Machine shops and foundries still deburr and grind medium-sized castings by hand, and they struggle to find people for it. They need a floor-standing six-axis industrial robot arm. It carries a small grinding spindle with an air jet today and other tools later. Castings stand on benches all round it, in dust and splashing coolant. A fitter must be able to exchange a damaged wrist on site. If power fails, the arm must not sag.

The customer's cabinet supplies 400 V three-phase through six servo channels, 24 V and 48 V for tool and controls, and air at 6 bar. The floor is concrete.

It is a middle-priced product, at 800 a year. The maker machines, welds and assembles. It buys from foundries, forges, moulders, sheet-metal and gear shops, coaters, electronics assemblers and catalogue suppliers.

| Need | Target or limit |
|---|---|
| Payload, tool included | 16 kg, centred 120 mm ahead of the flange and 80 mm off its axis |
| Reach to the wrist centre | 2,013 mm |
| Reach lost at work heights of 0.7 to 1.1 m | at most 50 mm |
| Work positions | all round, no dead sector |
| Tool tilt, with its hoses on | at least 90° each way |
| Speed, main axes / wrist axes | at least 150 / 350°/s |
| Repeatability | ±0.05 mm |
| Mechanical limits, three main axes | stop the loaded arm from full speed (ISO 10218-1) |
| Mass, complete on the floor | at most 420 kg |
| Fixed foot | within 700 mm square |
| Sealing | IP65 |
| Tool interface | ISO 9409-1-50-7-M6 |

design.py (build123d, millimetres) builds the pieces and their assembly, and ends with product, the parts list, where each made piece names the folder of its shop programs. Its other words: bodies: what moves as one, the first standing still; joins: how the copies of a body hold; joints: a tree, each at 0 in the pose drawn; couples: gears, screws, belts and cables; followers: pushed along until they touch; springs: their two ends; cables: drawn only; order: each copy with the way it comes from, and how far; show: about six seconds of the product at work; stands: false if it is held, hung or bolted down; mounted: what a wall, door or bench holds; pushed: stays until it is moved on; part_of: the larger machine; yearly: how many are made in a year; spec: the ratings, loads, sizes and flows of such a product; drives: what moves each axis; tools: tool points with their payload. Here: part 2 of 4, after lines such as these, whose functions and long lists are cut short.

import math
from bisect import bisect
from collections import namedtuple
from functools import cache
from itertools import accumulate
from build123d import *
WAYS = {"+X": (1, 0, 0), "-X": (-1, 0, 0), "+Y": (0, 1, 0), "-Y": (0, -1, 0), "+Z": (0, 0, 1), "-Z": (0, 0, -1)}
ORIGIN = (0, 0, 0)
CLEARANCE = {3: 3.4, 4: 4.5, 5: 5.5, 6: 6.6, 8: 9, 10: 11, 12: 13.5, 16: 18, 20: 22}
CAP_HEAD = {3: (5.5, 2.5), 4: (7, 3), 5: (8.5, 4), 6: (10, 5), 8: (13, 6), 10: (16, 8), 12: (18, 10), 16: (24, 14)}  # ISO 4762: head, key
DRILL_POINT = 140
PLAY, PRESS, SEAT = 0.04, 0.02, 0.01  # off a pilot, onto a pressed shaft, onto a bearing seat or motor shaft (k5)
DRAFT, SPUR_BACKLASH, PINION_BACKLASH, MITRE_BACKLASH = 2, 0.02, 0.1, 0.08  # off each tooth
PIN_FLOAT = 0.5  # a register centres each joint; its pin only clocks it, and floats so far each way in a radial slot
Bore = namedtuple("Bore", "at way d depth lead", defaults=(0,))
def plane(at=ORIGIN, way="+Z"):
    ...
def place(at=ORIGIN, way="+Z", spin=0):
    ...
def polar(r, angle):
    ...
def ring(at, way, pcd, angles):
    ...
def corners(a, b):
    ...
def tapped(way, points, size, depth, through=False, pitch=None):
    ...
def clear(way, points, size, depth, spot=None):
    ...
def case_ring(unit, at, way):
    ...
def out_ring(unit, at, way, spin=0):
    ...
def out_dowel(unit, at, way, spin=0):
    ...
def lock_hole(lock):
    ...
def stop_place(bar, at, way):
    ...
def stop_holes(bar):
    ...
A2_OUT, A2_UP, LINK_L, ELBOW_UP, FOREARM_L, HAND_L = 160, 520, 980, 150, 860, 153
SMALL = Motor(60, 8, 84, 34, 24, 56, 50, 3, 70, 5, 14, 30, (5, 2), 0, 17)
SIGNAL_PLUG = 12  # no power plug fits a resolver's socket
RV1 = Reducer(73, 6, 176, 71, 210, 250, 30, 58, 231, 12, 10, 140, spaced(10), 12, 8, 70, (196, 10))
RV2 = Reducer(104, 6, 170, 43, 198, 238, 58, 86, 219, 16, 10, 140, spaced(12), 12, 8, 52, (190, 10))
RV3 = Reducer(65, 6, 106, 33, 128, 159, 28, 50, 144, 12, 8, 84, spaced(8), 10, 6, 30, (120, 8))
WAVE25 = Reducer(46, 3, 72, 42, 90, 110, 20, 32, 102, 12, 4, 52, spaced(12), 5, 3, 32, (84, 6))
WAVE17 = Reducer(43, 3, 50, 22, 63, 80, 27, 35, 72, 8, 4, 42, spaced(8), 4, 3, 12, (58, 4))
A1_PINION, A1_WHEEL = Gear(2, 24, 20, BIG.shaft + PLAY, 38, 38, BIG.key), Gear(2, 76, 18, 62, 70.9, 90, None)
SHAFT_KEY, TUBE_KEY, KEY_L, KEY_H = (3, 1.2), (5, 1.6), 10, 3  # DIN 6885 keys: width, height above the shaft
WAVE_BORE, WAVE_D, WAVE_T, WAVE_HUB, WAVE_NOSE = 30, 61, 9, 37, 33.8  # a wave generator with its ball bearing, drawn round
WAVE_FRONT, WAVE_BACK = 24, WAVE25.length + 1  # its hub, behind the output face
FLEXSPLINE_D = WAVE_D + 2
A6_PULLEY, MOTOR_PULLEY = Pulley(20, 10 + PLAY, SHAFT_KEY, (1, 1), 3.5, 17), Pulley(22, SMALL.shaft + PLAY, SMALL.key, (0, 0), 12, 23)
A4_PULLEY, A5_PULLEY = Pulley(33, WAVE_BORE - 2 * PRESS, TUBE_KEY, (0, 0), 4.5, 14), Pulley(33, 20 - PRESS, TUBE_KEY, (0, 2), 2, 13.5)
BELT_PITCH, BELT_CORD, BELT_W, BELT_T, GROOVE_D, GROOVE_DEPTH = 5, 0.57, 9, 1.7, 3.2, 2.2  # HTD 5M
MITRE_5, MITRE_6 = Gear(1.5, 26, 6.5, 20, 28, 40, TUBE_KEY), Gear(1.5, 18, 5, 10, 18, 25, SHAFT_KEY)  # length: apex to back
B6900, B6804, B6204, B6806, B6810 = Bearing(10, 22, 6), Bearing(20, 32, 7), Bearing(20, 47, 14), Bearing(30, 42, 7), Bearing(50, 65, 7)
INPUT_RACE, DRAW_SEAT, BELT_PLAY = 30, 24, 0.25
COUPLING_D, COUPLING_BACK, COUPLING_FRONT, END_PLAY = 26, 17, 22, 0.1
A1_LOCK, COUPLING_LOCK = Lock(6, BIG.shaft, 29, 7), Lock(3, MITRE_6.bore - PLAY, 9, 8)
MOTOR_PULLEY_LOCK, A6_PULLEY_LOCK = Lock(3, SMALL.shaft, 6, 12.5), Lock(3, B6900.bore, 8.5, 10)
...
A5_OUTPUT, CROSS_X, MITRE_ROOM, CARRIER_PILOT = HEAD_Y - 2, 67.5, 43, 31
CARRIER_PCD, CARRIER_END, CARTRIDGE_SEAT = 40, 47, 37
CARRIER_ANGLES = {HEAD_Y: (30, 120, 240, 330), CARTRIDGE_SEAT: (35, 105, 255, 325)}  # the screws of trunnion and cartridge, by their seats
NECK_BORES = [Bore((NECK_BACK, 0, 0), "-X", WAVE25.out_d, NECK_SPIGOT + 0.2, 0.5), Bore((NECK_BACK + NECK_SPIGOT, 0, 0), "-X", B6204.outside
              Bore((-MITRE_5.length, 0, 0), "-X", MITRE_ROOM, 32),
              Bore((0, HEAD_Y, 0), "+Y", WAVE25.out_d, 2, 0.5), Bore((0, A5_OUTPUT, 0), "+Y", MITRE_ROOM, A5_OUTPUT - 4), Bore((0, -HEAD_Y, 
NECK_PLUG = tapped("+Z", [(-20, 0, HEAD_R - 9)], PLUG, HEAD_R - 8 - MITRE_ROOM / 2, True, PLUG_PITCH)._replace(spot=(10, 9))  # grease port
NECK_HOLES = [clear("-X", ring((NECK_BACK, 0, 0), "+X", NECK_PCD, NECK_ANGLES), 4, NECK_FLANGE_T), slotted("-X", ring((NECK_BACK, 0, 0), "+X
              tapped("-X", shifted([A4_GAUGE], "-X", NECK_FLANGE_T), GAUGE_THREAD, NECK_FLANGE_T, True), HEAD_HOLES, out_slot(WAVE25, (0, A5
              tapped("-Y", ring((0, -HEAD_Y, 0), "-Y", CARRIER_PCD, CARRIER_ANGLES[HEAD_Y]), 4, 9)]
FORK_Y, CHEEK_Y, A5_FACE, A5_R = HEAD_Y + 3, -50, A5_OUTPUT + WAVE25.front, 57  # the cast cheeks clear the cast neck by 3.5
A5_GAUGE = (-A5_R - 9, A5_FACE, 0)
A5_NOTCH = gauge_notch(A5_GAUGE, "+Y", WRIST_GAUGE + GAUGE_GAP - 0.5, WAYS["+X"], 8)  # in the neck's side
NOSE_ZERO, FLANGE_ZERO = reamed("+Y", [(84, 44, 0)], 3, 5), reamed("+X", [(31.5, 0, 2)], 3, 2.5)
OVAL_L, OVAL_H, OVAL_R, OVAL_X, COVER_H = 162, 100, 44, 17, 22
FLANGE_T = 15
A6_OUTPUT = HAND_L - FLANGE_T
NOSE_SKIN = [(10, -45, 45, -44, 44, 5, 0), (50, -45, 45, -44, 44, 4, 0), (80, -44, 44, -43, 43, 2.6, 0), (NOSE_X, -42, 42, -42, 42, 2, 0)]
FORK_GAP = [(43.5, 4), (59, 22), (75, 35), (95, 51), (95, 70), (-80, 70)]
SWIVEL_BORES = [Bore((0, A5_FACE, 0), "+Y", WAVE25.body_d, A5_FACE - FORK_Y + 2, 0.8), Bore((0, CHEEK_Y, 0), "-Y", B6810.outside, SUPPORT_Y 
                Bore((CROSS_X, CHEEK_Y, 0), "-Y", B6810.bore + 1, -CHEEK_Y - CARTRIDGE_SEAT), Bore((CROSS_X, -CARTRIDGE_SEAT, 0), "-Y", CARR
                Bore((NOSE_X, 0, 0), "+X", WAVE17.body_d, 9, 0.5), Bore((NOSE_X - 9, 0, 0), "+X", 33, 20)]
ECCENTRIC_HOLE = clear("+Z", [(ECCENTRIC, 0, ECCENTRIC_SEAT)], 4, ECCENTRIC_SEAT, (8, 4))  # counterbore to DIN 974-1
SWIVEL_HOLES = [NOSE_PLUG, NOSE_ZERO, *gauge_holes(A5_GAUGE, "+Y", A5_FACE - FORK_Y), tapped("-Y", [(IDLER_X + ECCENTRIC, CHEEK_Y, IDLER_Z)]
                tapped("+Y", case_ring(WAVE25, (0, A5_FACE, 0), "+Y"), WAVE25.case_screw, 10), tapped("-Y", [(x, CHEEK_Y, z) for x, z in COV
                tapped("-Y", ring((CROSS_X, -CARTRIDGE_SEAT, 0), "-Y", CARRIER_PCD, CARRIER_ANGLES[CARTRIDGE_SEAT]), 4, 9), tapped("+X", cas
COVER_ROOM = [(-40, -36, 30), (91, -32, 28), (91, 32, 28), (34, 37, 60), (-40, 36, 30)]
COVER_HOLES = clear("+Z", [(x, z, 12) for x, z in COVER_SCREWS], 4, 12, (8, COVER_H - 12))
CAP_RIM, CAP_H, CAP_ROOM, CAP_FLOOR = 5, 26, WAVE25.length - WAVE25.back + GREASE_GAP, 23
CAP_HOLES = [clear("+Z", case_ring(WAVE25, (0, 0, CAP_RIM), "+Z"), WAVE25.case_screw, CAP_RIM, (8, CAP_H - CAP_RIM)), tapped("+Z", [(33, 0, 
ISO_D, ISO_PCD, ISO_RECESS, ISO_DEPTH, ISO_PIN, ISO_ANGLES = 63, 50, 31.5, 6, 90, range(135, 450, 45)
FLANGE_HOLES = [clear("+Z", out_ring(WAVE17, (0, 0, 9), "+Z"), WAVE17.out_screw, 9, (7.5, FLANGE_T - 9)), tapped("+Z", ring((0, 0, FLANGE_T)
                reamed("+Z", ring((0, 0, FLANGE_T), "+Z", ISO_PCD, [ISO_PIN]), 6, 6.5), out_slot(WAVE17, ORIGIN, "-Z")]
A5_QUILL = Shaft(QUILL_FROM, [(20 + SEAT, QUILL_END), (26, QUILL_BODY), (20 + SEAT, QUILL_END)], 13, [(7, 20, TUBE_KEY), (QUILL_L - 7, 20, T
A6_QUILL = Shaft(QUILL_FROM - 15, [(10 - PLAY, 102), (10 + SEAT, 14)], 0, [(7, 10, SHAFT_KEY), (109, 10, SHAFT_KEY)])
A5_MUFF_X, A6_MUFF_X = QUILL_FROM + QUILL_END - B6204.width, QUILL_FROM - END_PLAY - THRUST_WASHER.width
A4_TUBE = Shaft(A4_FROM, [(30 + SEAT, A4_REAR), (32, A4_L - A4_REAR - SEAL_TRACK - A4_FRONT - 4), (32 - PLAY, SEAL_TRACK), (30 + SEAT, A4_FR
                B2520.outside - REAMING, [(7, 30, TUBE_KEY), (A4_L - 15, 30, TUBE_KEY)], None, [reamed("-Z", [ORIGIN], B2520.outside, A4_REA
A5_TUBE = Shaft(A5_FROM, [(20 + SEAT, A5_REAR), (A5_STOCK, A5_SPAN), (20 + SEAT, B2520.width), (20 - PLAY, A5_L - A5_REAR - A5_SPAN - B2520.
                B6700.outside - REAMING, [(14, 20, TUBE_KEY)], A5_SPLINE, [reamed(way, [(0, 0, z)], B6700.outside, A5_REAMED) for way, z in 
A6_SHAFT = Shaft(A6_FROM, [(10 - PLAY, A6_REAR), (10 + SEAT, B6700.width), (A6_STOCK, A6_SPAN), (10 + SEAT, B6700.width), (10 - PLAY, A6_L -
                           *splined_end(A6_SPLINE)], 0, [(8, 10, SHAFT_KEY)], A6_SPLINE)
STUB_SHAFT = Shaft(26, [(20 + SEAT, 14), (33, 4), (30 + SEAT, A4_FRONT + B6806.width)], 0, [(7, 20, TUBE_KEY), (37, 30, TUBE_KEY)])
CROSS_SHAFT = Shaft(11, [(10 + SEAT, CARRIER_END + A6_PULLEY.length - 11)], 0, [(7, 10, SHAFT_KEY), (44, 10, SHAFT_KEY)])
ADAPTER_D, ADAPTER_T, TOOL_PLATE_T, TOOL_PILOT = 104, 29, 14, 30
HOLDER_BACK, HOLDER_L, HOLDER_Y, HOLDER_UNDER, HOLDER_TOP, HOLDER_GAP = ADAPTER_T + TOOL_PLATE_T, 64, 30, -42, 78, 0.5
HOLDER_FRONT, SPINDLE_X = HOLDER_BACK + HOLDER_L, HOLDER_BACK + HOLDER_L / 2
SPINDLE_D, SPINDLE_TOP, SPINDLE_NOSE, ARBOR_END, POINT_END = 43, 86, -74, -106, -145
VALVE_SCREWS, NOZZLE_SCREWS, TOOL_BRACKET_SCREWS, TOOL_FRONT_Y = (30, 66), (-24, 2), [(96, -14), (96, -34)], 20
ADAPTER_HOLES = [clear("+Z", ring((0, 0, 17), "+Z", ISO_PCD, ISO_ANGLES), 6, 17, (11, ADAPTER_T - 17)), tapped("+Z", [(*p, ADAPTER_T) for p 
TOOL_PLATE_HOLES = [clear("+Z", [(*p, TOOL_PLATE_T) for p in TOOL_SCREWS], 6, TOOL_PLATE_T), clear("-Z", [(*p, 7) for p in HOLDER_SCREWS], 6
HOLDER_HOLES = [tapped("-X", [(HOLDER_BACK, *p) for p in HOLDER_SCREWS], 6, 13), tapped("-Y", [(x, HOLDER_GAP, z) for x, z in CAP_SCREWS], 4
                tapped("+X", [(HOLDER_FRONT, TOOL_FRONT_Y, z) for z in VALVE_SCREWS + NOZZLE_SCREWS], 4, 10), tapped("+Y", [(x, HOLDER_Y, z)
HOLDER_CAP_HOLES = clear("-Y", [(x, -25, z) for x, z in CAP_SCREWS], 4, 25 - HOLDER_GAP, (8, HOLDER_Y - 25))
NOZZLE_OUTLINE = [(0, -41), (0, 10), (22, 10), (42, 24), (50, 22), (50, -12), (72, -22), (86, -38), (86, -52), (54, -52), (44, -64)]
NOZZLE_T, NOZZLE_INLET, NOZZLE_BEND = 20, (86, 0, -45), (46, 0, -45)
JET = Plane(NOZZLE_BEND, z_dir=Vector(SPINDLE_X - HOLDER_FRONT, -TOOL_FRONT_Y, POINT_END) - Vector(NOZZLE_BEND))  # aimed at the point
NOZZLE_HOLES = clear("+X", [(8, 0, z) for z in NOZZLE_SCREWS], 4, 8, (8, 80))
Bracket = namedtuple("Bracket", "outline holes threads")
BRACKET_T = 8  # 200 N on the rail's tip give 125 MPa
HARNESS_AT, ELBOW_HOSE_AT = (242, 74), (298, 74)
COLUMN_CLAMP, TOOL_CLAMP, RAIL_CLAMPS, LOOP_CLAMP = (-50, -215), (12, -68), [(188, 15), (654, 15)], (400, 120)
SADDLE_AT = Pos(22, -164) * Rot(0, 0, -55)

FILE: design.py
JUNCTION_AT, JUNCTION, JUNCTION_SCREWS, JUNCTION_LEADS = (362, 18), (100, 76, 50), corners(42, 30), (-27, -9, 9, 27)
JUNCTION_INLETS = [((10, 0, -14), MEDIA_D), ((-10, 0, -14), AIR_D)]  # in its back
COLUMN_BRACKET = Bracket([(40, -112), (-40, -112), (-80, -190), (-80, -240), (10, -240), (66, -156)], [(*p, 6.6) for p in BRACKET_SCREWS],
                         [(COLUMN_CLAMP[0] + s, COLUMN_CLAMP[1]) for s in CLAMP_HOLES] + [tuple((SADDLE_AT * Pos(0, s)).position)[:2] for s in SADDLE_HOLES])
ELBOW_BRACKET = Bracket([(226, 128), (206, 100), (224, 28), (176, 10), (152, 10), (152, -18), (220, -18), (248, 30), (304, 20), (304, -24), (416, -24), (416, 60), (330, 66), (330, 100), (294, 128)],
                        [*((x, z, 6.6) for x, _, z in ELBOW_PAD), *((*p, FITTING_THREAD + 0.5) for p in (HARNESS_AT, ELBOW_HOSE_AT)), (*JUNCTION_AT, 44)],
                        [(JUNCTION_AT[0] + u, JUNCTION_AT[1] + v) for u, v in JUNCTION_SCREWS])
HOSE_RAIL = Bracket([(-50, -36), (390, -36), (440, -8), (682, -8), (682, 38), (430, 38), (430, 142), (370, 142), (340, 38), (-50, 38)], [(x, 0, 9) for x in RAIL_BOSSES], [(x + s, y) for x, y in (*RAIL_CLAMPS, LOOP_CLAMP) for s in CLAMP_HOLES])
TOOL_BRACKET = Bracket([(-14, -48), (-14, -88), (44, -88), (110, -44), (110, -2), (51, -2), (51, -48)], [(*p, 6.6) for p in TOOL_BRACKET_SCREWS], [(TOOL_CLAMP[0] + s, TOOL_CLAMP[1]) for s in CLAMP_HOLES])


# ---------------------------------------------------------------- features
def outline_at(x, y0, y1, z0, z1, n, mid, slope):
    """The outline across X at x: y0 to y1 wide at height mid, z0 to z1 high. n: 2 an ellipse, 3 full, 6 nearly square. Both halves lean in from mid by slope, the draft."""
    y, half, edges = (y0 + y1) / 2, (y1 - y0) / 2, []
    for high, power in zip((z1 - mid, z0 - mid), n if isinstance(n, tuple) else (n, n)):
        lean = min(slope * abs(high), 0.6 * half)
        turns = [k * math.pi / 400 for k in range(401)]
        rise = [abs(math.sin(t)) ** (2 / power) if 0 < k < 400 else 0 for k, t in enumerate(turns)]
        fine = [Vector(x, y + (half - lean * r) * math.copysign(abs(math.cos(t)) ** (2 / power), math.cos(t)), mid + high * r) for t, r in zip(turns, rise)]
        run = [0, *accumulate((b - a).length for a, b in zip(fine, fine[1:]))]
        spots = [(bisect(run, s := run[-1] * k / 12) - 1, s) for k in range(1, 12)]
        points = [fine[0], *(fine[i] + (fine[i + 1] - fine[i]) * ((s - run[i]) / (run[i + 1] - run[i])) for i, s in spots), fine[-1]]
        ways = [Vector(0, -lean, way * high).normalized() * (run[-1] / 12) for way in (1, -1)]
        edges.append(Edge.make_spline(points, ways, parameters=list(range(13)), scale=False))
    return Wire(edges)


def even(rows):
    """Rows at even steps, on curves that pass through the given ones and never overshoot them: a loft through uneven sections bulges."""
    flat = [(*r[:5], *(r[5] if isinstance(r[5], tuple) else (r[5], r[5])), r[6]) for r in rows]
    steps = [math.hypot(b[0] - a[0], max(abs(v - u) for u, v in zip(a[1:5], b[1:5]))) for a, b in zip(flat, flat[1:])]
    rates = [[(v - u) / h for u, v in zip(a, b)] for a, b, h in zip(flat, flat[1:], steps)]
    slopes = [rates[0], *([2 * p * q / (p + q) if p * q > 0 else 0 for p, q in zip(a, b)] for a, b in zip(rates, rates[1:])), rates[-1]]
    out, count = [], min(max(round(sum(steps) / 15), 20), 40)
    for i in range(count):
        s, k = i * sum(steps) / (count - 1), 0
        while k < len(steps) - 1 and s > steps[k]:
            s, k = s - steps[k], k + 1
        t, h = s / steps[k], steps[k]
        r = [(1 + 2 * t) * (1 - t) ** 2 * a + t * (1 - t) ** 2 * h * p + t * t * (3 - 2 * t) * b + t * t * (t - 1) * h * q for a, b, p, q in zip(flat[k], flat[k + 1], slopes[k], slopes[k + 1])]
        out.append((*r[:5], (r[5], r[6]), r[7]))
    return out


def body(rows, at=Plane.XY):
    """A smooth solid along X through rows (x, y0, y1, z0, z1, n, mid), with draft from mid. at: where X, Y and Z lie."""
    rows = even(rows)
    near = [(rows[max(k - 1, 0)], rows[min(k + 1, len(rows) - 1)]) for k in range(len(rows))]
    steep = [min(math.hypot(1, max(abs(b[1] - a[1]), abs(b[2] - a[2])) / (b[0] - a[0])), 4) for a, b in near]
    return Solid.make_loft([at * outline_at(*r, math.tan(math.radians(1.5)) * s) for r, s in zip(rows, steep)])


def symmetric(rows):
    return [(x, y0, y1, -half, half, n, 0) for x, y0, y1, half, n in rows]


UPWARD_Y = Plane(ORIGIN, x_dir=(0, 0, 1), z_dir=(0, 1, 0))  # rows run up, parted square to y
UPWARD_X = Plane(ORIGIN, x_dir=(0, 0, 1), z_dir=(-1, 0, 0))  # rows run up, parted square to x


def rounded(points, on=Plane.XY, radius=0):
    """A sketch through the corners (u, v) or (u, v, radius)."""
    with BuildSketch(on) as sketch:
        with BuildLine():
            Polyline([p[:2] for p in points], close=True)
        make_face()
        for u, v, r in [(*p, radius)[:3] for p in points]:
            if r:
                fillet(sketch.vertices().sort_by_distance((u, v, 0))[0], r)
    return sketch.sketch


def revolved(profile, at=ORIGIN, way="+Z"):
    """The profile (r, z) or (r, z, radius) turned about way."""
    on = plane(at, way)
    with BuildPart() as solid:
        revolve(rounded(profile, Plane(on.origin, x_dir=on.x_dir, z_dir=-on.y_dir)), Axis(on.origin, on.z_dir))
    return solid.part


def tube(inner, outer, z0, z1, at=ORIGIN, way="+Z"):
    return revolved([(inner / 2, z0), (outer / 2, z0), (outer / 2, z1), (inner / 2, z1)], at, way)


def boss(at, way, d, height):
    """A round pad with its top at the point, wider toward its root."""
    return revolved([(0, -height), (d / 2 + height * math.tan(math.radians(2 * DRAFT)), -height), (d / 2, 0), (0, 0)], at, way)


def pad(at, way, width, length, radius, height, spin=0, draft=DRAFT):
    """An oblong pad with its top at the point, wider toward its root."""
    grow = height * math.tan(math.radians(draft))
    with BuildPart() as solid:
        for down, more in ((height, grow), (0, 0)):
            with BuildSketch(plane(at, way).offset(-down)):
                RectangleRounded(width + 2 * more, length + 2 * more, radius + more, rotation=spin)
        loft()
    return solid.part


def pilot_drill(holes):
    """Diameter and full depth of the drill that goes before a tap or reamer."""
    if holes.kind == "tap":
        return round(holes.d - holes.pitch + 0.01, 1), holes.depth + 2 * holes.pitch
    return (holes.d - 0.2, holes.depth + 0.5) if holes.kind == "ream" else (holes.d, holes.depth)


def pin_slot(holes, point):
    """As wide as its pin, H7."""
    with BuildPart() as solid:
        with BuildSketch(Plane(point, x_dir=Vector(holes.toward) - Vector(point), z_dir=WAYS[holes.way]).offset(-holes.depth)):
            SlotCenterToCenter(2 * PIN_FLOAT, holes.d)
        extrude(amount=holes.depth + 0.5)
    return solid.part


def drilled(*sets):
    """What drills, taps, reamers, counterbores and slot mills take away."""
    out = []
    for holes in sets:
        if holes.kind == "slot":
            out += [pin_slot(holes, p) for p in holes.points]
            continue
        r, (drill, deep) = holes.d / 2, pilot_drill(holes)
        mouth = [(0, holes.spot[1] + 1), (holes.spot[0] / 2, holes.spot[1] + 1), (holes.spot[0] / 2, 0), (r, 0)] if holes.spot else [(0, 0.5), (r, 0.5)]
        tip = deep + drill / 2 / math.tan(math.radians(DRILL_POINT / 2))
        end = [(r, -holes.depth - 0.5), (0, -holes.depth - 0.5)] if holes.through else [(r, -holes.depth), (drill / 2, -holes.depth), (drill / 2, -deep), (0, -tip)]
        tool = revolved(mouth + end)
        out += [place(p, holes.way) * tool for p in holes.points]
    return out


def bored(bore):
    """A seat with its lead-in."""
    r = bore.d / 2
    mouth = [(r + bore.lead, 0.5), (r + bore.lead, 0), (r, -bore.lead)] if bore.lead else [(r, 0.5)]
    return revolved([(0, 0.5), *mouth, (r, -bore.depth), (0, -bore.depth)], bore.at, bore.way)


def ring_lead(bore):
    """The cone that eases an O-ring into a bore, and runs into it on a radius."""
    r = bore.d / 2
    mouth = r + RING_LEAD * math.tan(math.radians(RING_LEAD_ANGLE))
    return revolved([(0, 0.5), (mouth, 0.5), (mouth, 0), (r, -RING_LEAD, RING_LEAD_R), (r, -bore.depth), (0, -bore.depth)], bore.at, bore.way)


def notched(notch):
    """What a pointed cutter takes away along a notch."""
    start, end, up = Vector(notch.start), Vector(notch.end), Vector(WAYS[notch.way])
    with BuildPart() as solid:
        for rise in (0.05, 2 * NOTCH_DEPTH):
            with BuildSketch(Plane((start + end) / 2 + up * (rise - NOTCH_DEPTH), x_dir=end - start, z_dir=up)):
                SlotCenterToCenter((end - start).length, 2 * rise)
        loft(ruled=True)
    return solid.part


def machine(bores=(), holes=(), notches=()):
    """Cuts seats, holes and notches into the part that is being built."""
    for bore in bores:
        add(bored(bore), mode=Mode.SUBTRACT)
    if holes:
        add(drilled(*holes), mode=Mode.SUBTRACT)
    for notch in notches:
        add(notched(notch), mode=Mode.SUBTRACT)


def stepped(steps, z=0, lead=0.5):
    """The outside (r, z) of steps (diameter, length), chamfered at both ends."""
    points = []
    for d, length in steps:
        points += [(d / 2, z), (d / 2, z + length)]
        z += length
    (r0, z0), (r1, z1) = points[0], points[-1]
    return [(r0 - lead, z0), (r0, z0 + lead), *points[1:-1], (r1, z1 - lead), (r1 - lead, z1)]


def keyway(bore, key, z0, z1):
    with Locations((0, 0, z0)):
        Box(bore / 2 + key[1] + 0.2, key[0], z1 - z0, align=(Align.MIN, Align.CENTER, Align.MIN), mode=Mode.SUBTRACT)


def half_tooth(module, teeth, r, backlash):
    """Half the angle of a 20 degree involute tooth at radius r, less its share of the backlash."""
    involute = lambda a: math.tan(a) - a
    base = module * teeth / 2 * math.cos(math.radians(20))
    return math.degrees((math.pi / 2 - backlash / module) / teeth + involute(math.radians(20)) - involute(math.acos(min(base / r, 1))))


def toothed(gear, backlash=SPUR_BACKLASH, root=1.25, tip=1):
    """The outline of a spur gear or spline, with a tooth on +x; root and tip are in modules."""
    pitch_r = gear.module * gear.teeth / 2
    flank = [(r, half_tooth(gear.module, gear.teeth, r, backlash)) for r in (pitch_r - root * gear.module, pitch_r, pitch_r + tip * gear.module)]
    with BuildSketch() as sketch:
        with BuildLine():
            for k in range(gear.teeth):
                a, b = k * 360 / gear.teeth, (k + 1) * 360 / gear.teeth
                rise, fall = ([polar(r, a + side * half) for r, half in flank] for side in (-1, 1))
                ThreePointArc(*rise)
                Line(rise[-1], fall[-1])
                ThreePointArc(*fall)
                Line(fall[0], polar(flank[0][0], b - flank[0][1]))
        make_face()
    return sketch.sketch


ON_FLOOR = (Align.CENTER, Align.CENTER, Align.MIN)


# ---------------------------------------------------------------- pedestal and base
def make_floor_plate():
    with BuildPart() as part:
        with BuildSketch():
            RectangleRounded(FLOOR_W, FLOOR_W, FLOOR_R)
            Circle(VENT_D / 2, mode=Mode.SUBTRACT)  # vents the post
            with Locations(ANCHORS):
                Circle(FLOOR_T / 2, mode=Mode.SUBTRACT)
        extrude(amount=FLOOR_T)
    return part.part


def make_post():
    with BuildPart() as part:
        with BuildSketch():
            RectangleRounded(POST_W, POST_W, POST_R)
            RectangleRounded(POST_W - 2 * POST_WALL, POST_W - 2 * POST_WALL, POST_R - POST_WALL, mode=Mode.SUBTRACT)
        extrude(amount=POST_H)
    return part.part


def make_gusset():
    with BuildPart() as part:
        extrude(rounded(GUSSET), GUSSET_T, dir=(0, 0, 1))
    return part.part


def make_top_plate():
    with BuildPart() as part:
        with BuildSketch():
            RectangleRounded(TOP_W, TOP_W, TOP_R)
        extrude(amount=TOP_T)
        machine(holes=TOP_HOLES)
    return part.part


@cache
def base_skin():
    with BuildPart() as skin:
        add(revolved([(0, 0), (DRUM_R, 0), (DRUM_TOP_R, BASE_H, 3), (0, BASE_H)]))
        add(pad((BOX_BACK + 50, 0, BOX_H), "+Z", 140, BOX_W - 12, 12, BOX_H, draft=1.5))  # connector box
        fillet(skin.edges(Select.NEW).filter_by_position(Axis.Z, 1, BASE_H), 8)
        add(pad((0, 0, FOOT_T), "+Z", TOP_W - 2, TOP_W - 2, TOP_R, FOOT_T))
        split(bisect_by=Plane.YZ.offset(BOX_BACK))
        inside = DRUM_TOP_R - DRUM_WALL
        add(revolved([(0, A1_FACE + 4), (DECK_BOSS_R, A1_FACE + 4), (DECK_BOSS_R + 2, DECK_TOP, 4), (inside - 3, DECK_TOP, 2), (inside, BASE_H + 1), (0, BASE_H + 1)]), mode=Mode.SUBTRACT)
        revolve(rounded(KERB, Plane.XZ.rotated((0, 0, A1_STOP.angle - KERB_HALF))), Axis.Z, 2 * KERB_HALF)
        for side in (-1, 1):
            with Locations(Rot(0, 0, A1_STOP.angle + side * (DRAG_HALF + DRAG_TRAVEL))):
                add(pad((inside - DRAG_LUG[0] / 2, side * (DRAG_LUG[1] / 2 + 1), DECK_TOP + DRAG_LUG_H), "+Z", *DRAG_LUG, 3, DRAG_LUG_H + 1))
    return skin.part


def base_hollow():
    """The room under the deck and in the connector box"""
    with BuildPart() as room:
        add(revolved([(0, -1), (DRUM_R - DRUM_WALL, -1), (DRUM_R - DRUM_WALL - 5, DECK_UNDER, 10), (0, DECK_UNDER)]))
        with BuildSketch(plane((BOX_BACK - 1, 0, WINDOW_Z), "+X")):
            RectangleRounded(WINDOW_W, WINDOW_H, 10)
        extrude(amount=BOX_WALL - BOX_BACK + 1)
        with BuildSketch(plane((BOX_BACK + 20, 0, ENTRY_Z), "+X")):
            RectangleRounded(*ENTRY_WINDOW, 6)
        extrude(amount=90)
    return room.part


def make_base_frame():
    with BuildPart() as part:
        add(base_skin())
        add(base_hollow(), mode=Mode.SUBTRACT)
        machine(BASE_BORES, [*BASE_HOLES, *BOX_HOLES, DRAIN_OUTLET, WEEP_HOLES], [A1_NOTCH])
    return part.part


def make_trailing_stop():
    with BuildPart() as part:
        with BuildSketch() as sector:
            Circle(DRAG_OUTER)
            Circle(DRAG_INNER, mode=Mode.SUBTRACT)
            Polygon((0, 0), polar(2 * DRAG_OUTER, 90 - DRAG_HALF), polar(2 * DRAG_OUTER, 90 + DRAG_HALF), align=None, mode=Mode.INTERSECT)
            fillet(sector.vertices(), 3)
        extrude(amount=DRAG_H)
    return part.part


def buffer_seats(bar, buffer):
    """The two ends of a stop bar, whose x points away from the joint's axis."""
    return [Pos(0, side * bar.half, bar.height - buffer.d / 2) * Rot(0, 0, side * (90 + bar.mitre)) * place(way="+X") for side in (-1, 1)]


def stop_bar(bar):
    lean = bar.width / 2 * math.tan(math.radians(bar.mitre))
    extrude(rounded([(x * bar.width / 2, y * (bar.half + x * lean)) for x, y in corners(1, 1)]), bar.height, dir=(0, 0, 1))


def make_a1_stop():
    with BuildPart() as part:
        stop_bar(A1_STOP)
        machine(holes=[stop_holes(A1_STOP)])
    return part.part


def make_a2_stop():
    with BuildPart() as part:
        stop_bar(A2_STOP)
        machine(holes=[stop_holes(A2_STOP)])
        add([seat * hole for seat in buffer_seats(A2_STOP, A2_BUFFER) for hole in drilled(A2_STUD)], mode=Mode.SUBTRACT)
    return part.part


def make_a3_stop():
    with BuildPart() as part:
        stop_bar(A3_STOP)
        Box(A3_STOP.width, A3_STOP_FOOT, A3_STOP_FOOT_T, align=ON_FLOOR)
        machine(holes=[stop_holes(A3_STOP), A3_STUDS])
    return part.part


def make_connector_plate():
    with BuildPart() as part:
        with BuildSketch():
            RectangleRounded(PLATE_W, PLATE_H, 8)
            for points, d in ((PLATE_SCREWS, CLEARANCE[5]), ([(u, v + BOARD_V) for u, v in BOARD_HOLES], 4.2), ([DATA_AT, MEDIA_AT, AIR_AT], SOCKET_D + 0.4), (EARTH_AT, CLEARANCE[8])):
                with Locations(points):
                    Circle(d / 2, mode=Mode.SUBTRACT)
            with Locations(POWER_AT):
                RectangleRounded(*POWER_CUT, 3, mode=Mode.SUBTRACT)
                with Locations(POWER_SCREWS):
                    Circle(2, mode=Mode.SUBTRACT)
        extrude(amount=PLATE_T)
    return part.part


def make_gasket():
    with BuildPart() as part:
        with BuildSketch():
            RectangleRounded(PLATE_W, PLATE_H, 8)
            RectangleRounded(WINDOW_W, WINDOW_H, 10, mode=Mode.SUBTRACT)
            with Locations(PLATE_SCREWS):
                Circle(PANEL_SPACER.outside / 2, mode=Mode.SUBTRACT)
        extrude(amount=GASKET_T)
    return part.part


def make_resolver_board():
    with BuildPart() as part:
        with BuildSketch():
            Rectangle(BOARD_W, BOARD_H)
            with Locations(BOARD_HOLES):
                Circle(1.6, mode=Mode.SUBTRACT)
        extrude(amount=BOARD_T)
    return part.part


def cable_tube_profile(stock=0):
    r, length = TUBE_BORE / 2, TUBE_TO - TUBE_FROM
    return [(r, 0), *stepped([(TUBE_FIT + 2 * stock, length)], lead=1 + stock), (r + 1, length), (r, length - 2)]


def make_cable_tube():
    with BuildPart() as part:
        add(revolved(cable_tube_profile()))
    return part.part


# ---------------------------------------------------------------- column, link arm and arm housing
@cache
def column_skin():
    shoulder = (A2_OUT, 0, A2_UP)
    with BuildPart() as skin:
        add(revolved(DISC))
        add(body(UPRIGHT, UPWARD_Y))
        add(revolved(SHOULDER, shoulder, "+Y"))
        extrude(rounded(MOTOR_PAD, Plane.XY.offset(COLUMN_PAD), 14), 36, dir=(0, 0, -1))
        add(revolved([(0, 320), (48, 320), (44, 332, 3), (0, 334)]))  # collar round the cable tube
        add(pad((0, -122, BRACKET_Z), "+Z", 76, 44, 10, 24))
        add(pad((*polar(178, A1_GAUGE_ANGLE), A1_GAUGE[2]), "+Z", 60, 28, 12, 32, spin=A1_GAUGE_ANGLE))  # lug of the A1 gauge
        add(pad(ring(A2_CENTRE, "-Y", 2 * A2_STOP.r - 6, [A2_STOP.angle])[0], "-Y", A2_STOP.width + 6, A2_STOP_PAD, 12, -A2_FACE, A2_STOP.angle))
        add(pad((A2_OUT, A2_FACE, A2_GAUGE[2] - 16), "-Y", GAUGE_EAR, GAUGE_EAR + 32, 11, -A2_FACE))
        add(revolved(SHOULDER_CUP, shoulder, "+Y"), mode=Mode.SUBTRACT)
    return skin.part


def column_pocket():
    """Lightens the upright from the far side"""
    with BuildPart() as room:
        extrude(rounded(UPRIGHT_POCKET, Plane.XZ.offset(26), 9), 130, dir=(0, 1, 0))
    return room.part


@cache
def column_casting():
    with BuildPart() as casting:
        add(column_skin())
        add(revolved(DISC_RECESS), mode=Mode.SUBTRACT)
        add(tube(0, 2 * DISC_RECESS[0][0], COLUMN_FACE, CHAMBER_TOP))  # seat of the A1 reducer
        add(tube(0, 76, 274, CHAMBER_TOP, (*A1_MOTOR[:2], 0)))  # sump of the pinion
        add(pad(ring((0, 0, COLUMN_FACE), "-Z", 2 * A1_STOP.r - 12, [A1_STOP.angle])[0], "-Z", *A1_STOP_PAD, 10, CHAMBER_TOP - COLUMN_FACE, A1_STOP.angle, 0.5))
        add(column_pocket(), mode=Mode.SUBTRACT)
    return casting.part


def make_column():
    with BuildPart() as part:
        add(column_casting())
        machine(COLUMN_BORES, [*COLUMN_HOLES, COLUMN_TOOLING])
    return part.part


@cache
def link_skin():
    with BuildPart() as skin:
        add(body(symmetric(LINK_SKIN), UPWARD_X))
        for hub in HUBS:
            add(tube(0, 2 * hub.skirt_r, hub.skirt - 34, hub.skirt, (0, 0, hub.z), "+Y"))
            fillet(skin.edges(Select.NEW), 4)
        for lug in (A2_LUG, A3_LUG, GAUGE_LUG):
            add(revolved([(0, LUG_ROOT), (lug.d / 2 + 3, LUG_ROOT), (lug.d / 2, lug.y - lug.d / 100, 4), (0, lug.y)], (0, 0, lug.z), "+Y"))
        for z in LINK_CLAMPS:
            add(pad((LINK_HOSE_X + 14, LINK_PAD, z), "-Y", 72, CLAMP_W, 10, 44))
    return skin.part


@cache
def link_hollow():
    """The harness way, open at both hubs."""
    with BuildPart() as room:
        add(body(symmetric(LINK_HOLLOW), UPWARD_X))
        for hub in HUBS:
            add(revolved([(0, 0), (hub.pocket_r, 0, 8), (hub.pocket_r + 14, 100), (0, 100)], (0, hub.floor, hub.z), "-Y"))
    return room.part


def make_link_arm():
    with BuildPart() as part:
        add(link_skin())
        add(link_hollow(), mode=Mode.SUBTRACT)
        for hub in HUBS:
            add(revolved(HUB_SUMP, (0, hub.face, hub.z), "+Y"), mode=Mode.SUBTRACT)
        machine(LINK_BORES, [*LINK_HOLES, *HUB_PLUGS, STRAP_HOLES], LINK_NOTCHES)
    return part.part

@cache
def arm_skin():
    stop = stop_place(A3_STOP, (0, A3_FACE, 0), "-Y")
    with BuildPart() as skin:
        add(body(symmetric(ARM_SKIN), Plane.XZ))
        add(body(ARM_WEB, UPWARD_Y))
        add(revolved(ELBOW, way="+Y"))
        add(pad((stop * Pos(0, 3)).position, "-Y", A3_STOP.width + 2, A3_STOP_FOOT + 6, 6, -A3_FACE, A3_STOP.angle))
        add(pad((stop * Pos(-50, 3, A3_FACE + A3_STOP_RIB)).position, "-Y", 80, A3_STOP_FOOT - 8, 6, A3_STOP_RIB, A3_STOP.angle))  # ties the stop's seat to the web
        add(pad((0, A3_FACE, A3_GAUGE[2] + 18), "-Y", GAUGE_EAR, GAUGE_EAR + 36, 11, -A3_FACE))
        add(pad((260, A3_FACE, 116), "-Y", 64, 22, 10, 40))
        for x in RAIL_BOSSES:
            add(boss((x, 0, RAIL_Z), "+Z", RAIL_BOSS_D, 36))
        add(revolved(ELBOW_CUP, way="+Y"), mode=Mode.SUBTRACT)
    return skin.part


@cache
def arm_hollow():
    return body(symmetric(ARM_HOLLOW), Plane.XZ)


def make_arm_housing():
    with BuildPart() as part:
        add(arm_skin())
        add(arm_hollow(), mode=Mode.SUBTRACT)
        machine(ARM_BORES, ARM_HOLES)
        add(tube(0, SNAP_RING.outside, 0, SNAP_GROOVE, (A4_BEARING_X, 0, ELBOW_UP), "-X"), mode=Mode.SUBTRACT)
    return part.part


def motor_plate_outline():
    """Four arcs that follow the arm's rear end."""
    _, under, upper, half, _ = ARM_SKIN[0]
    a, b, c, d = corners(*MOTOR_PLATE_CORNER)
    with BuildSketch(Plane.YZ.offset(MOTOR_FACE)) as sketch:
        with BuildLine():
            for start, middle, end in ((a, (0, (upper - under) / 2), b), (b, (-half, 0), c), (c, (0, (under - upper) / 2), d), (d, (half, 0), a)):
                ThreePointArc(start, middle, end)
        make_face()
        fillet(sketch.vertices(), 24)
    return sketch.sketch


def make_motor_plate():
    with BuildPart() as part:
        extrude(motor_plate_outline(), MOTOR_PLATE_T, dir=(1, 0, 0))
        with Locations((ARM_BACK - STEP_T, STEP_Y)):
            Box(MOTOR_PLATE_T, 2 * MOTOR_PITCH, 2 * MOTOR_PITCH, align=(Align.MAX, Align.MAX, Align.CENTER), mode=Mode.SUBTRACT)
        machine(MOTOR_PLATE_BORES, MOTOR_PLATE_HOLES)
    return part.part


def make_motor_slide():
    with BuildPart() as part:
        extrude(rounded(SLIDE, radius=5), SLIDE_T, dir=(0, 0, 1))
        with BuildSketch():
            with Locations(SLIDE_SLOTS):
                SlotCenterToCenter(SLIDE_IN + SLIDE_OUT, CLEARANCE[SMALL.screw])
        extrude(amount=SLIDE_T, mode=Mode.SUBTRACT)
        machine([SLIDE_BORE], [SLIDE_HOLES])
    return part.part


def make_motor_spacer():
    with BuildPart() as part:
        with BuildSketch():
            RectangleRounded(SMALL.frame, SMALL.frame, 5)
        extrude(amount=SPACER_L)
        add(tube(0, B6804.outside - PLAY, -SPACER_SPIGOT, 0))
        chamfer(part.edges().sort_by(Axis.Z)[0], 0.5)
        machine(SPACER_BORES, SPACER_HOLES)
    return part.part


# ---------------------------------------------------------------- gears and shafts
def spur_gear(gear, *locks, backlash=SPUR_BACKLASH):
    with BuildPart() as part:
        extrude(toothed(gear, backlash), gear.width, dir=(0, 0, 1))
        Cylinder(gear.hub / 2, gear.length, align=ON_FLOOR)
        machine([Bore(ORIGIN, "-Z", gear.bore, gear.length, 0.5), Bore((0, 0, gear.length), "+Z", gear.bore, 1, 0.5)])
        if gear.key:
            keyway(gear.bore, gear.key, 0, gear.length)
        machine(holes=[lock_hole(lock) for lock in locks])
    return part.part


def make_a1_pinion():
    return spur_gear(A1_PINION, A1_LOCK, backlash=PINION_BACKLASH)


def shaft_profile(shaft):
    outside, r = stepped(shaft.steps), shaft.bore / 2
    length = outside[-1][1]
    if shaft is A5_QUILL:  # a needle bearing in each end
        seat, deep = NEEDLE.outside / 2, NEEDLE.width
        return [(r, deep), (seat, deep), (seat, 0), *outside, (seat, length), (seat, length - deep), (r, length - deep)]
    return [(r, 0), *outside, (r, length)]


def key_seats(shaft):
    """The floor of each keyseat."""
    return [place((d / 2 + key[1] - KEY_H, 0, z), "+X") for z, d, key in shaft.keys]


def keyed_shaft(shaft):
    with BuildPart() as part:
        add(revolved(shaft_profile(shaft)))
        for seat, (_, _, key) in zip(key_seats(shaft), shaft.keys):
            with BuildSketch(Plane(seat)):
                SlotOverall(KEY_L, key[0], rotation=90)
            extrude(amount=KEY_H, mode=Mode.SUBTRACT)
        if shaft.spline:
            teeth = toothed(shaft.spline, tip=1.1)
            with BuildSketch(Plane.XY.offset(sum(length for _, length in shaft.steps))):
                Circle(shaft.steps[-1][0])
                add(teeth, mode=Mode.SUBTRACT)
            extrude(amount=-shaft.spline.width, mode=Mode.SUBTRACT)
        if shaft.holes:
            machine(holes=shaft.holes)
    return part.part


def make_a4_tube():
    return keyed_shaft(A4_TUBE)


def make_a5_tube():
    return keyed_shaft(A5_TUBE)


def make_a6_shaft():
    return keyed_shaft(A6_SHAFT)


def make_a5_quill():
    return keyed_shaft(A5_QUILL)


def make_a6_quill():
    return keyed_shaft(A6_QUILL)


def make_stub_shaft():
    return keyed_shaft(STUB_SHAFT)


def make_cross_shaft():
    return keyed_shaft(CROSS_SHAFT)


def pulley_r(pulley):
    return pulley.teeth * BELT_PITCH / (2 * math.pi) - BELT_CORD


def pulley_profile(pulley):
    """One flange; the two pulleys of a belt have theirs on opposite sides."""
    r, tip, (_, _, _, (under, over), rim, length) = pulley.bore / 2, pulley_r(pulley), pulley
    near, far = [(r + 1.2, 0), (r + 1.2, under)] * bool(under), [(r + 1.2, length - over), (r + 1.2, length)] * bool(over)
    return [(r, 0.4), (r + 0.4, 0), *near, (tip + 2.5, under), (tip + 2.5, rim), (tip, rim), (tip, length - over), *far, (r + 0.4, length), (r, length - 0.4)]


def toothed_pulley(pulley, *locks):
    with BuildPart() as part:
        add(revolved(pulley_profile(pulley)))
        with BuildSketch(Plane.XY.offset(pulley.rim)):
            with PolarLocations(pulley_r(pulley), pulley.teeth):
                SlotOverall(2 * GROOVE_DEPTH, GROOVE_D)
        extrude(amount=pulley.length, mode=Mode.SUBTRACT)
        if pulley.key:
            keyway(pulley.bore, pulley.key, 0, pulley.length)
        machine(holes=[lock_hole(lock) for lock in locks])
    return part.part


def make_a6_pulley():
    return toothed_pulley(A6_PULLEY, A6_PULLEY_LOCK)


def make_a5_pulley():
    return toothed_pulley(A5_PULLEY)


def make_a4_pulley():
    return toothed_pulley(A4_PULLEY)


def make_motor_pulley():
    return toothed_pulley(MOTOR_PULLEY, MOTOR_PULLEY_LOCK)


# ---------------------------------------------------------------- wrist
def make_wrist_housing():
    with BuildPart() as part:
        add(revolved(HOUSING_SKIN))
        add(revolved(HOUSING_HOLLOW), mode=Mode.SUBTRACT)
        machine(HOUSING_BORES, HOUSING_HOLES, [A4_NOTCH])
        add(ring_lead(HOUSING_BORES[2]), mode=Mode.SUBTRACT)
    return part.part


def seal_plate_profile(grooved=True):
    r, seat, lip, floor = (SEAL_PLATE_D - PLAY) / 2, B6806.outside / 2, INPUT_SEAL.bore / 2 + 2, SEAL_PLATE_H - GREASE_GAP
    inner, outer = (d / 2 for d in SEAL_PLATE_RIM)
    return [(lip, 0), (r - 0.8, 0), (r, 0.8), *gland(r, SEAL_PLATE_SEAT / 2) * grooved, (r, SEAL_PLATE_SEAT), (outer, SEAL_PLATE_SEAT), (outer, SEAL_PLATE_H), (inner, SEAL_PLATE_H), (inner, floor),
            (seat + 0.5, floor), (seat, floor - 0.5), (seat, SEAL_PLATE_LIP), (lip, SEAL_PLATE_LIP)]


def make_seal_plate():
    with BuildPart() as part:
        add(revolved(seal_plate_profile()))
        with Locations((0, 0, SEAL_PLATE_H - GREASE_GAP)):
            Box(SEAL_PLATE_D, GREASE_WAY, GREASE_GAP, align=ON_FLOOR, mode=Mode.SUBTRACT)
    return part.part


def neck_plate_profile():
    r, back = A5_MUFF.outside / 2 + 2, WAVE25.out_d / 2
    return [(r, 0), (back, 0), (back, -1.5), (back + 0.5, -2), *stepped([(NECK_PLATE_D, NECK_PLATE_T + 2), (WAVE25.out_d - PLAY, NECK_SPIGOT)], -2), (r, NECK_PLATE_T + NECK_SPIGOT)]


def make_neck_plate():
    with BuildPart() as part:
        add(revolved(neck_plate_profile()))
        machine(holes=NECK_PLATE_HOLES)
    return part.part


def neck_skin():
    with BuildPart() as skin:
        add(revolved(NECK_SKIN, way="+X"))
        add(tube(0, 2 * HEAD_R, -HEAD_Y, HEAD_Y, way="+Y"))
        fillet(skin.edges(Select.NEW), 6)
        with BuildSketch(plane((NECK_BACK, A4_GAUGE_R - 10, 0), "+X")):
            SlotCenterToCenter(20, WRIST_EAR)
        extrude(amount=NECK_FLANGE_T)
    return skin.part


def make_neck():
    with BuildPart() as part:
        add(neck_skin())
        machine(NECK_BORES, [*NECK_HOLES, NECK_PLUG], [A5_NOTCH])
    return part.part


def sleeve_profile():
    length = A5_MUFF_X - NECK_BACK - NECK_SPIGOT - END_PLAY
    return [(20, 0), *stepped([(B6204.outside - 0.2, length)]), (20, length)]


def make_spacer_sleeve():
    with BuildPart() as part:
        add(revolved(sleeve_profile()))
    return part.part


@cache
def swivel_skin():
    with BuildPart() as skin:
        add(body(NOSE_SKIN))
        with BuildSketch(plane((OVAL_X, CHEEK_Y, 0), "+Y")):
            RectangleRounded(OVAL_L, OVAL_H, OVAL_R)
        extrude(amount=-CHEEK_Y - FORK_Y + 6)
        add(tube(0, 2 * A5_R, FORK_Y - 6, A5_FACE, way="+Y"))
        with BuildSketch(plane((A5_GAUGE[0] + 10, A5_FACE, 0), "-Y")):
            SlotCenterToCenter(20, WRIST_EAR)
        extrude(amount=A5_FACE - FORK_Y + 6)
    return skin.part


def fork_gap():
    """The room in which the neck swings."""
    with BuildPart() as room:
        extrude(rounded(FORK_GAP + [(x, -z) for x, z in FORK_GAP[::-1]], Plane.XZ), FORK_Y, both=True)
    return room.part


def make_swivel_housing():
    with BuildPart() as part:
        add(swivel_skin())
        add(fork_gap(), mode=Mode.SUBTRACT)
        machine(SWIVEL_BORES, SWIVEL_HOLES)
    return part.part


def carrier_profile(seat):
    """A flanged sleeve for two 6900 bearings; z counts from the mitre gears' apex."""
    r, start, wide = B6900.outside / 2, MITRE_6.length, B6900.width
    outside = stepped([(CARRIER_PILOT - PLAY, seat - start), (B6810.bore + SEAT, CARRIER_END - seat)], start)
    return [(r - 2, start + wide), (r, start + wide), (r, start + 0.5), (r + 0.5, start), *outside, (r + 0.5, CARRIER_END), (r, CARRIER_END - 0.5), (r, CARRIER_END - wide), (r - 2, CARRIER_END - wide)]


def carrier_holes(seat):
    return clear("+Z", ring((0, 0, CARRIER_END - 5), "+Z", CARRIER_PCD, CARRIER_ANGLES[seat]), 4, CARRIER_END - 5 - seat, (7.5, 5))


def bearing_carrier(seat):
    with BuildPart() as part:
        add(revolved(carrier_profile(seat)))
        machine(holes=[carrier_holes(seat)])
    return part.part


def make_trunnion():
    return bearing_carrier(HEAD_Y)


def make_bearing_cartridge():
    return bearing_carrier(CARTRIDGE_SEAT)


def eccentric_profile():
    seat = IDLER_AT + IDLER_RING.width
    return [(0, 0), *stepped([(IDLER_RING.bore + SEAT, seat), (ECCENTRIC_D, ECCENTRIC_L - seat)], lead=0.3), (0, ECCENTRIC_L)]


def make_idler_eccentric():
    with BuildPart() as part:
        add(revolved(eccentric_profile()))
        with BuildSketch(Plane.XY.offset(IDLER_AT + IDLER_RING.width)):
            with GridLocations(0, ECCENTRIC_FLATS + 2, 1, 2):
                Rectangle(ECCENTRIC_D, 2)
        extrude(amount=ECCENTRIC_L, mode=Mode.SUBTRACT)
        machine(holes=[ECCENTRIC_HOLE])
    return part.part


def cover_skin():
    with BuildPart() as skin:
        with BuildSketch():
            with Locations((OVAL_X, 0)):
                RectangleRounded(OVAL_L, OVAL_H, OVAL_R)
        extrude(amount=COVER_H, taper=DRAFT)
        fillet(skin.edges().group_by(Axis.Z)[-1], 14)
        extrude(rounded(COVER_ROOM), COVER_H - 6, dir=(0, 0, 1), taper=2 * DRAFT, mode=Mode.SUBTRACT)  # room for the belt
        fillet(skin.edges().filter_by_position(Axis.Z, COVER_H - 6.01, COVER_H - 5.99), 3)
    return skin.part


def make_belt_cover():
    with BuildPart() as part:
        add(cover_skin())
        machine(holes=[COVER_HOLES])
    return part.part


def cap_profile():
    r, seat = WAVE25.body_d / 2, B6806.outside / 2
    return [(0, CAP_FLOOR), (seat, CAP_FLOOR), (seat, CAP_ROOM + 0.5), (seat + 0.5, CAP_ROOM), (r, CAP_ROOM), (r, 0.5), (r + 0.5, 0), (A5_R, 0), (A5_R, CAP_H / 2), (r - 1, CAP_H), (0, CAP_H)]


def make_a5_cap():
    with BuildPart() as part:
        add(revolved(cap_profile()))
        machine(holes=CAP_HOLES)
    return part.part


def flange_profile():
    r, back = ISO_RECESS / 2, WAVE17.out_d / 2
    return [(0, 0), (back, 0), (back, -1.5), (back + 0.5, -2), *stepped([(ISO_D, FLANGE_T + 2)], -2), (r + 0.5, FLANGE_T), (r, FLANGE_T - 0.5), (r, FLANGE_T - ISO_DEPTH), (0, FLANGE_T - ISO_DEPTH)]


def make_tool_flange():
    with BuildPart() as part:
        add(revolved(flange_profile()))
        machine(holes=[*FLANGE_HOLES, FLANGE_ZERO])
    return part.part


# ---------------------------------------------------------------- tool and hose brackets
def adapter_profile():
    r = TOOL_PILOT / 2
    return [(0, -5), *stepped([(ISO_RECESS - PLAY, 5), (ADAPTER_D, ADAPTER_T)], -5, 1), (r + 0.5, ADAPTER_T), (r, ADAPTER_T - 0.5), (r, ADAPTER_T - 5), (0, ADAPTER_T - 5)]


def make_tool_adapter():
    with BuildPart() as part:
        add(revolved(adapter_profile()))
        machine(holes=ADAPTER_HOLES)
    return part.part


def tool_plate_profile():
    return [(0, -4), *stepped([(TOOL_PILOT - PLAY, 4), (ADAPTER_D, TOOL_PLATE_T)], -4, 1), (0, TOOL_PLATE_T)]


def make_tool_plate():
    with BuildPart() as part:
        add(revolved(tool_plate_profile()))
        machine(holes=TOOL_PLATE_HOLES)
    return part.part


def clamp_half(side, holes):
    with BuildPart() as part:
        with BuildSketch(plane((SPINDLE_X, 0, HOLDER_UNDER))):
            with Locations((0, side * (HOLDER_Y + HOLDER_GAP) / 2)):
                Rectangle(HOLDER_L, HOLDER_Y - HOLDER_GAP)
            Circle(SPINDLE_D / 2, mode=Mode.SUBTRACT)
        extrude(amount=HOLDER_TOP - HOLDER_UNDER)
        machine(holes=holes)
    return part.part


def make_spindle_holder():
    return clamp_half(1, HOLDER_HOLES)


def make_holder_cap():
    return clamp_half(-1, [HOLDER_CAP_HOLES])


def make_nozzle_holder():
    with BuildPart() as part:
        extrude(rounded(NOZZLE_OUTLINE, Plane.XZ, 2), NOZZLE_T / 2, both=True)
        machine(holes=[NOZZLE_HOLES])
        with BuildSketch(plane(NOZZLE_INLET, "-X")):  # air passage
            Circle(2)
        extrude(amount=NOZZLE_INLET[0] - NOZZLE_BEND[0] + 2, mode=Mode.SUBTRACT)
        with BuildSketch(JET):
            Circle(1.5)
        extrude(amount=40, mode=Mode.SUBTRACT)
    return part.part


def bracket(sizes):
    with BuildPart() as part:
        extrude(rounded(sizes.outline, radius=8), BRACKET_T, dir=(0, 0, 1))
        with BuildSketch():
            for u, v, d in sizes.holes + [(u, v, 5) for u, v in sizes.threads]:
                with Locations((u, v)):
                    Circle(d / 2)
        extrude(amount=BRACKET_T, mode=Mode.SUBTRACT)
    return part.part


def make_column_bracket():
    return bracket(COLUMN_BRACKET)


def make_elbow_bracket():
    return bracket(ELBOW_BRACKET)


def make_hose_rail():
    return bracket(HOSE_RAIL)


def make_tool_bracket():
    return bracket(TOOL_BRACKET)


# ---------------------------------------------------------------- servomotors: shaft along +z from the flange face
def motor_section(motor, width, corner, z, length):
    """A length of the square frame, scalloped for the flange screws."""
    with BuildPart() as solid:
        with BuildSketch(Plane.XY.offset(-z)):
            RectangleRounded(width, width, corner)
            with PolarLocations(motor.pcd / 2 + 10, 4, 45):
                SlotCenterToCenter(20, CAP_HEAD[motor.screw][0] + 5, mode=Mode.SUBTRACT)
        extrude(amount=-length)
    return solid.part


def motor_sockets(motor):
    """The mouth and the thread of the power and the signal socket."""
    brake, threads = -motor.stator - motor.brake / 2, (motor.plug, SIGNAL_PLUG)
    if motor is SMALL:
        return [(place(((motor.frame + d) / 2 + 4, y, brake + 10)), d) for y, d in zip((-14, 14), threads)]
    return [(place(((motor.frame + d) / 2 + 4, 14, z), "+Y"), d) for z, d in zip((brake, brake - (motor.brake + motor.resolver) / 2), threads)]


def angle_socket(mouth, thread, root):
    """A keyed angle socket on a neck that reaches root toward -x from its middle."""
    r = thread / 2
    with Locations(mouth):
        add(revolved([(0, -2 * r), (r + 1, -2 * r, 4), (r + 1, 0), (r, 0), (r, 8), (0, 8)]))
        with Locations((0, 0, -r)):
            Box(root, thread - 5, thread - 4, align=(Align.MAX, Align.CENTER, Align.CENTER))


def gland(r, z):
    """An O-ring groove in a pilot of radius r, going up."""
    return [(r, z - GLAND_W / 2), (r - GLAND_DEPTH, z - GLAND_W / 2), (r - GLAND_DEPTH, z + GLAND_W / 2), (r, z + GLAND_W / 2)]


@cache
def make_stator(motor):
    r = (motor.pilot - PLAY) / 2
    with BuildPart() as part:
        with BuildSketch():
            RectangleRounded(motor.frame, motor.frame, motor.screw)
            with PolarLocations(motor.pcd / 2, 4, 45):
                Circle(CLEARANCE[motor.screw] / 2, mode=Mode.SUBTRACT)
        extrude(amount=-motor.flange)
        add(motor_section(motor, motor.frame, motor.screw, motor.flange, motor.stator - motor.flange))
        add(revolved([(0, 0), (r, 0), *(gland(r, motor.spigot / 2) if motor.draw else ()), (r, motor.spigot - 0.5), (r - 0.5, motor.spigot), (0, motor.spigot)]))
        add(tube(0, motor.shaft + 0.1, -motor.stator, motor.spigot), mode=Mode.SUBTRACT)
        add(tube(0, motor.frame / 2 + 1, 8 - motor.stator, -motor.flange), mode=Mode.SUBTRACT)
    return part.part


@cache
def make_rotor(motor):
    length = motor.stator + motor.brake + motor.resolver / 2
    with BuildPart() as part:
        add(revolved([(0, -length), *stepped([(motor.shaft + SEAT, length + motor.reach)], -length), (0, motor.reach)]))
        add(tube(0, motor.frame / 2, 8.05 - motor.stator, -motor.flange - 0.05))  # magnets
        add(tube(0, motor.frame * 0.6, -motor.stator - 8, -motor.stator - 4))  # brake disc
        with BuildSketch(plane((motor.shaft / 2 - 2, 0, motor.reach * 0.64), "+X")):
            SlotOverall(motor.reach * 0.6, motor.key[0], rotation=90)
        extrude(amount=2 + motor.key[1])
        if motor.draw:
            machine(holes=[draw_hole(motor)])
    return part.part


def draw_hole(motor):
    return tapped("+Z", [(0, 0, motor.reach)], motor.draw, 2.5 * motor.draw)


@cache
def make_brake(motor):
    with BuildPart() as part:
        add(motor_section(motor, motor.frame - 2, motor.screw, motor.stator, motor.brake))
        for mouth, thread in motor_sockets(motor)[:2 if motor is SMALL else 1]:
            angle_socket(mouth, thread, thread + 1)
        add(tube(0, motor.shaft + 2, -motor.stator - motor.brake, 0), mode=Mode.SUBTRACT)
        add(tube(0, motor.frame * 0.6 + 2, -motor.stator - 8.2, 0), mode=Mode.SUBTRACT)
    return part.part

@cache
def make_resolver(motor):
    start = motor.stator + motor.brake
    with BuildPart() as part:
        with BuildSketch(Plane.XY.offset(-start)):
            RectangleRounded(motor.cap, motor.cap, 24)
        extrude(amount=-motor.resolver)
        fillet(part.edges().group_by(Axis.Z)[0], 5)
        if motor is not SMALL:
            angle_socket(*motor_sockets(motor)[1], SIGNAL_PLUG + (motor.frame - motor.cap) / 2)
        add(tube(0, motor.shaft + 2, 6 - start - motor.resolver, 0), mode=Mode.SUBTRACT)
    return part.part


@cache
def make_plug(thread):
    with BuildPart() as part:
        add(revolved([(0, 8), (thread / 2, 8), (thread / 2, 0), *stepped([(thread + 4, 14), (thread + 1, thread - 4), (thread - 3, 8)], lead=1), (0, thread + 18)]))
    return part.part


# ---------------------------------------------------------------- reducers: output face at z = 0, the rest below
def race(r, z, play=0):
    """The rib by which a reducer's own bearing holds a turning part, going up."""
    return [(r, z - 3 - play), (r + 1.5, z - 3 - play), (r + 1.5, z + 3 + play), (r, z + 3 + play)]


def case_gland_z(unit):
    return -(unit.back + unit.length) / 2


def face_gland_r(unit):
    return (SUMP_D if unit is RV1 else unit.bore) / 2 + 6


def carrier_threads(unit):
    return tapped("+Z", out_ring(unit, ORIGIN, "+Z"), unit.out_screw, 2 * unit.out_screw + 1)


@cache
def make_reducer_case(unit):
    inner, r, (seal_d, seal_w) = unit.out_d / 2 + 0.03, (unit.body_d - PLAY) / 2, unit.seal
    groove = gland(r, case_gland_z(unit)) if unit in (RV1, RV2, RV3) else ()
    with BuildPart() as part:
        add(revolved([(inner, -unit.length), (r - 0.8, -unit.length), (r, 0.8 - unit.length), *groove, (r, -unit.back), (unit.flange_d / 2, -unit.back), (unit.flange_d / 2, -unit.front),
                      (r, -unit.front), (r, -unit.nose - 0.8), (r - 0.8, -unit.nose), (seal_d / 2, -unit.nose), (seal_d / 2, -unit.nose - seal_w), (inner, -unit.nose - seal_w),
                      *race(inner, -unit.length / 2, 0.05)[::-1]]))
        if unit is WAVE25:  # the circular spline
            add(tube(FLEXSPLINE_D + 0.1, unit.body_d - 2, -unit.length, WAVE_T + 1 - unit.length))
        machine(holes=[clear("+Z", case_ring(unit, (0, 0, -unit.front), "+Z"), unit.case_screw, unit.back - unit.front)])
    return part.part


@cache
def make_reducer_output(unit):
    r, inner = (unit.out_d - PLAY) / 2, unit.bore / 2
    if unit is WAVE25:  # a bearing seat, then the flexspline's cup
        cup = WAVE_D / 2 + 0.05
        inside = [(inner + 0.5, 0), (inner, -0.5), (inner, -WAVE_FRONT), (inner - 2, -WAVE_FRONT), (inner - 2, -WAVE_FRONT - 2), (cup, -WAVE_FRONT - 2), (cup, -unit.length)]
    else:
        inside = [*([(0, 0), (0, -10), (inner, -10)] if unit is WAVE17 else [(inner, 0)]), *race(inner, -INPUT_RACE, 0.05)[::-1], (inner, -unit.length)]
    with BuildPart() as part:
        add(revolved([(r, -unit.length), *race(r, -unit.length / 2), (r, -0.5), (r - 0.5, 0), *inside]))
        if unit is WAVE25:
            add(tube(FLEXSPLINE_D, unit.body_d, -unit.length, -WAVE_FRONT - 4), mode=Mode.SUBTRACT)
        machine(holes=[carrier_threads(unit), out_dowel(unit, ORIGIN, "+Z")])
        if unit in (RV1, RV2, RV3):
            add(tube(2 * face_gland_r(unit) - GLAND_W, 2 * face_gland_r(unit) + GLAND_W, -GLAND_DEPTH, 0), mode=Mode.SUBTRACT)
    return part.part


def make_centre_gear():
    r = A1_WHEEL.hub / 2
    with BuildPart() as part:
        add(spur_gear(A1_WHEEL))
        add(revolved(race(r, A1_WHEEL_TOP - A1_FACE - INPUT_RACE)))
    return part.part


def make_input_gear(unit, motor, seat):
    """seat: from the reducer's output face to the motor's flange."""
    r, start, floor = unit.bore / 2 - 0.05, motor.spigot + 2 - seat, motor.reach - seat
    with BuildPart() as part:
        add(revolved([(0, start), (r, start), *race(r, -INPUT_RACE), (r, -8), (0, -8)]))
        machine([Bore((0, 0, start), "-Z", motor.shaft + PLAY, floor - start, 0.8)], [clear("+Z", [(0, 0, -DRAW_SEAT)], motor.draw, -DRAW_SEAT - floor, (motor.draw + 7, DRAW_SEAT))])
        keyway(motor.shaft, motor.key, start, floor)
    return part.part


@cache
def make_wave_generator():
    r, hub, nose, back = WAVE_D / 2, WAVE_HUB / 2, WAVE_NOSE / 2, -WAVE25.length
    with BuildPart() as part:
        add(revolved([(0, -WAVE_BACK), (nose, -WAVE_BACK), (nose, back), (r, back), (r, back + WAVE_T - 1), (r - 1, back + WAVE_T), (hub, back + WAVE_T),
                      (hub, -WAVE_FRONT - 1), (nose, -WAVE_FRONT - 1), (nose, -WAVE_FRONT), (0, -WAVE_FRONT)]))
        machine([Bore((0, 0, -WAVE_BACK), "-Z", WAVE_BORE, WAVE_BACK, 0.5), Bore((0, 0, -WAVE_FRONT), "+Z", WAVE_BORE, 1, 0.5)])
        keyway(WAVE_BORE, TUBE_KEY, -WAVE_BACK, 0)
    return part.part


def make_a6_input():
    r, end = WAVE17.bore / 2 - 0.05, CROSS_X + CROSS_SHAFT.start - A6_OUTPUT
    with BuildPart() as part:
        add(revolved([(0, -WAVE17.length), (r, -WAVE17.length), *race(r, -INPUT_RACE), (r, -12), (0, -12)]))
        add(tube(0, MITRE_6.bore + SEAT, end, -WAVE17.length))
        add(tube(0, 14, CROSS_X + MITRE_6.length - A6_OUTPUT, -WAVE17.length))
        add(place((MITRE_6.bore / 2 + SHAFT_KEY[1] - KEY_H, 0, end + 7), "+X") * make_key(SHAFT_KEY))
    return part.part


@cache
def make_lip_seal(bore, outside, width):
    r, rim = (bore - PLAY) / 2, outside / 2 + PRESS
    with BuildPart() as part:
        add(revolved([(r + 0.5, 0), (rim, 0), (rim, width), (rim - 1.2, width), (rim - 1.2, 1.5), (r + 1.7, 1.5), (r + 1.4, width - 0.5), (r, width - 0.5), (r, width - 1.5)]))
    return part.part


@cache
def make_o_ring(middle):
    with BuildPart() as part:
        Torus(middle / 2, CORD / 2)
    return part.part


# ---------------------------------------------------------------- catalogue drive parts
@cache
def make_mitre_gear(gear):
    """Apex at the origin, hub toward -z, a tooth and the keyway on +x."""
    cone, m = gear.module * gear.teeth / math.sqrt(2), gear.module
    toe = 1 - gear.width / cone
    spot = lambda up, share=1: (share * (cone + up) / math.sqrt(2), share * (up - cone) / math.sqrt(2))
    front, back, seat = spot(-1.6 * m, toe), spot(-2 * m), gear.bore / 2
    bore = [(seat + 1, front[1]), (seat + 1, -STUB_SHAFT.start), (seat, -STUB_SHAFT.start)] if gear is MITRE_5 else [(seat, front[1])]
    teeth = gear.teeth * math.sqrt(2)
    flank = [polar(cone + up * m, 180 / teeth - half_tooth(m, teeth, cone + up * m, MITRE_BACKLASH)) for up in (-1.25, -0.6, 0, 0.6, 1.3)]
    gap = flank + [(along, -across) for along, across in flank[::-1]]
    ends = [Wire.make_polygon([(spot(along - cone, share)[0], across * share, spot(along - cone, share)[1]) for along, across in gap]) for share in (toe - 0.1, 1.1)]
    with BuildPart() as part:
        add(revolved([*bore[::-1], front, spot(m, toe), spot(m), back, (gear.hub / 2, back[1]), (gear.hub / 2, 1 - gear.length), (seat * 1.36, 1 - gear.length), (seat * 1.36, -gear.length), (seat, -gear.length)]))
        with PolarLocations(0, gear.teeth, 180 / gear.teeth):
            add(Solid.make_loft(ends, ruled=True), mode=Mode.SUBTRACT)
        keyway(gear.bore, gear.key, -gear.length, 0)
        machine(holes=[lock_hole(MITRE_LOCKS[gear])])
    return part.part
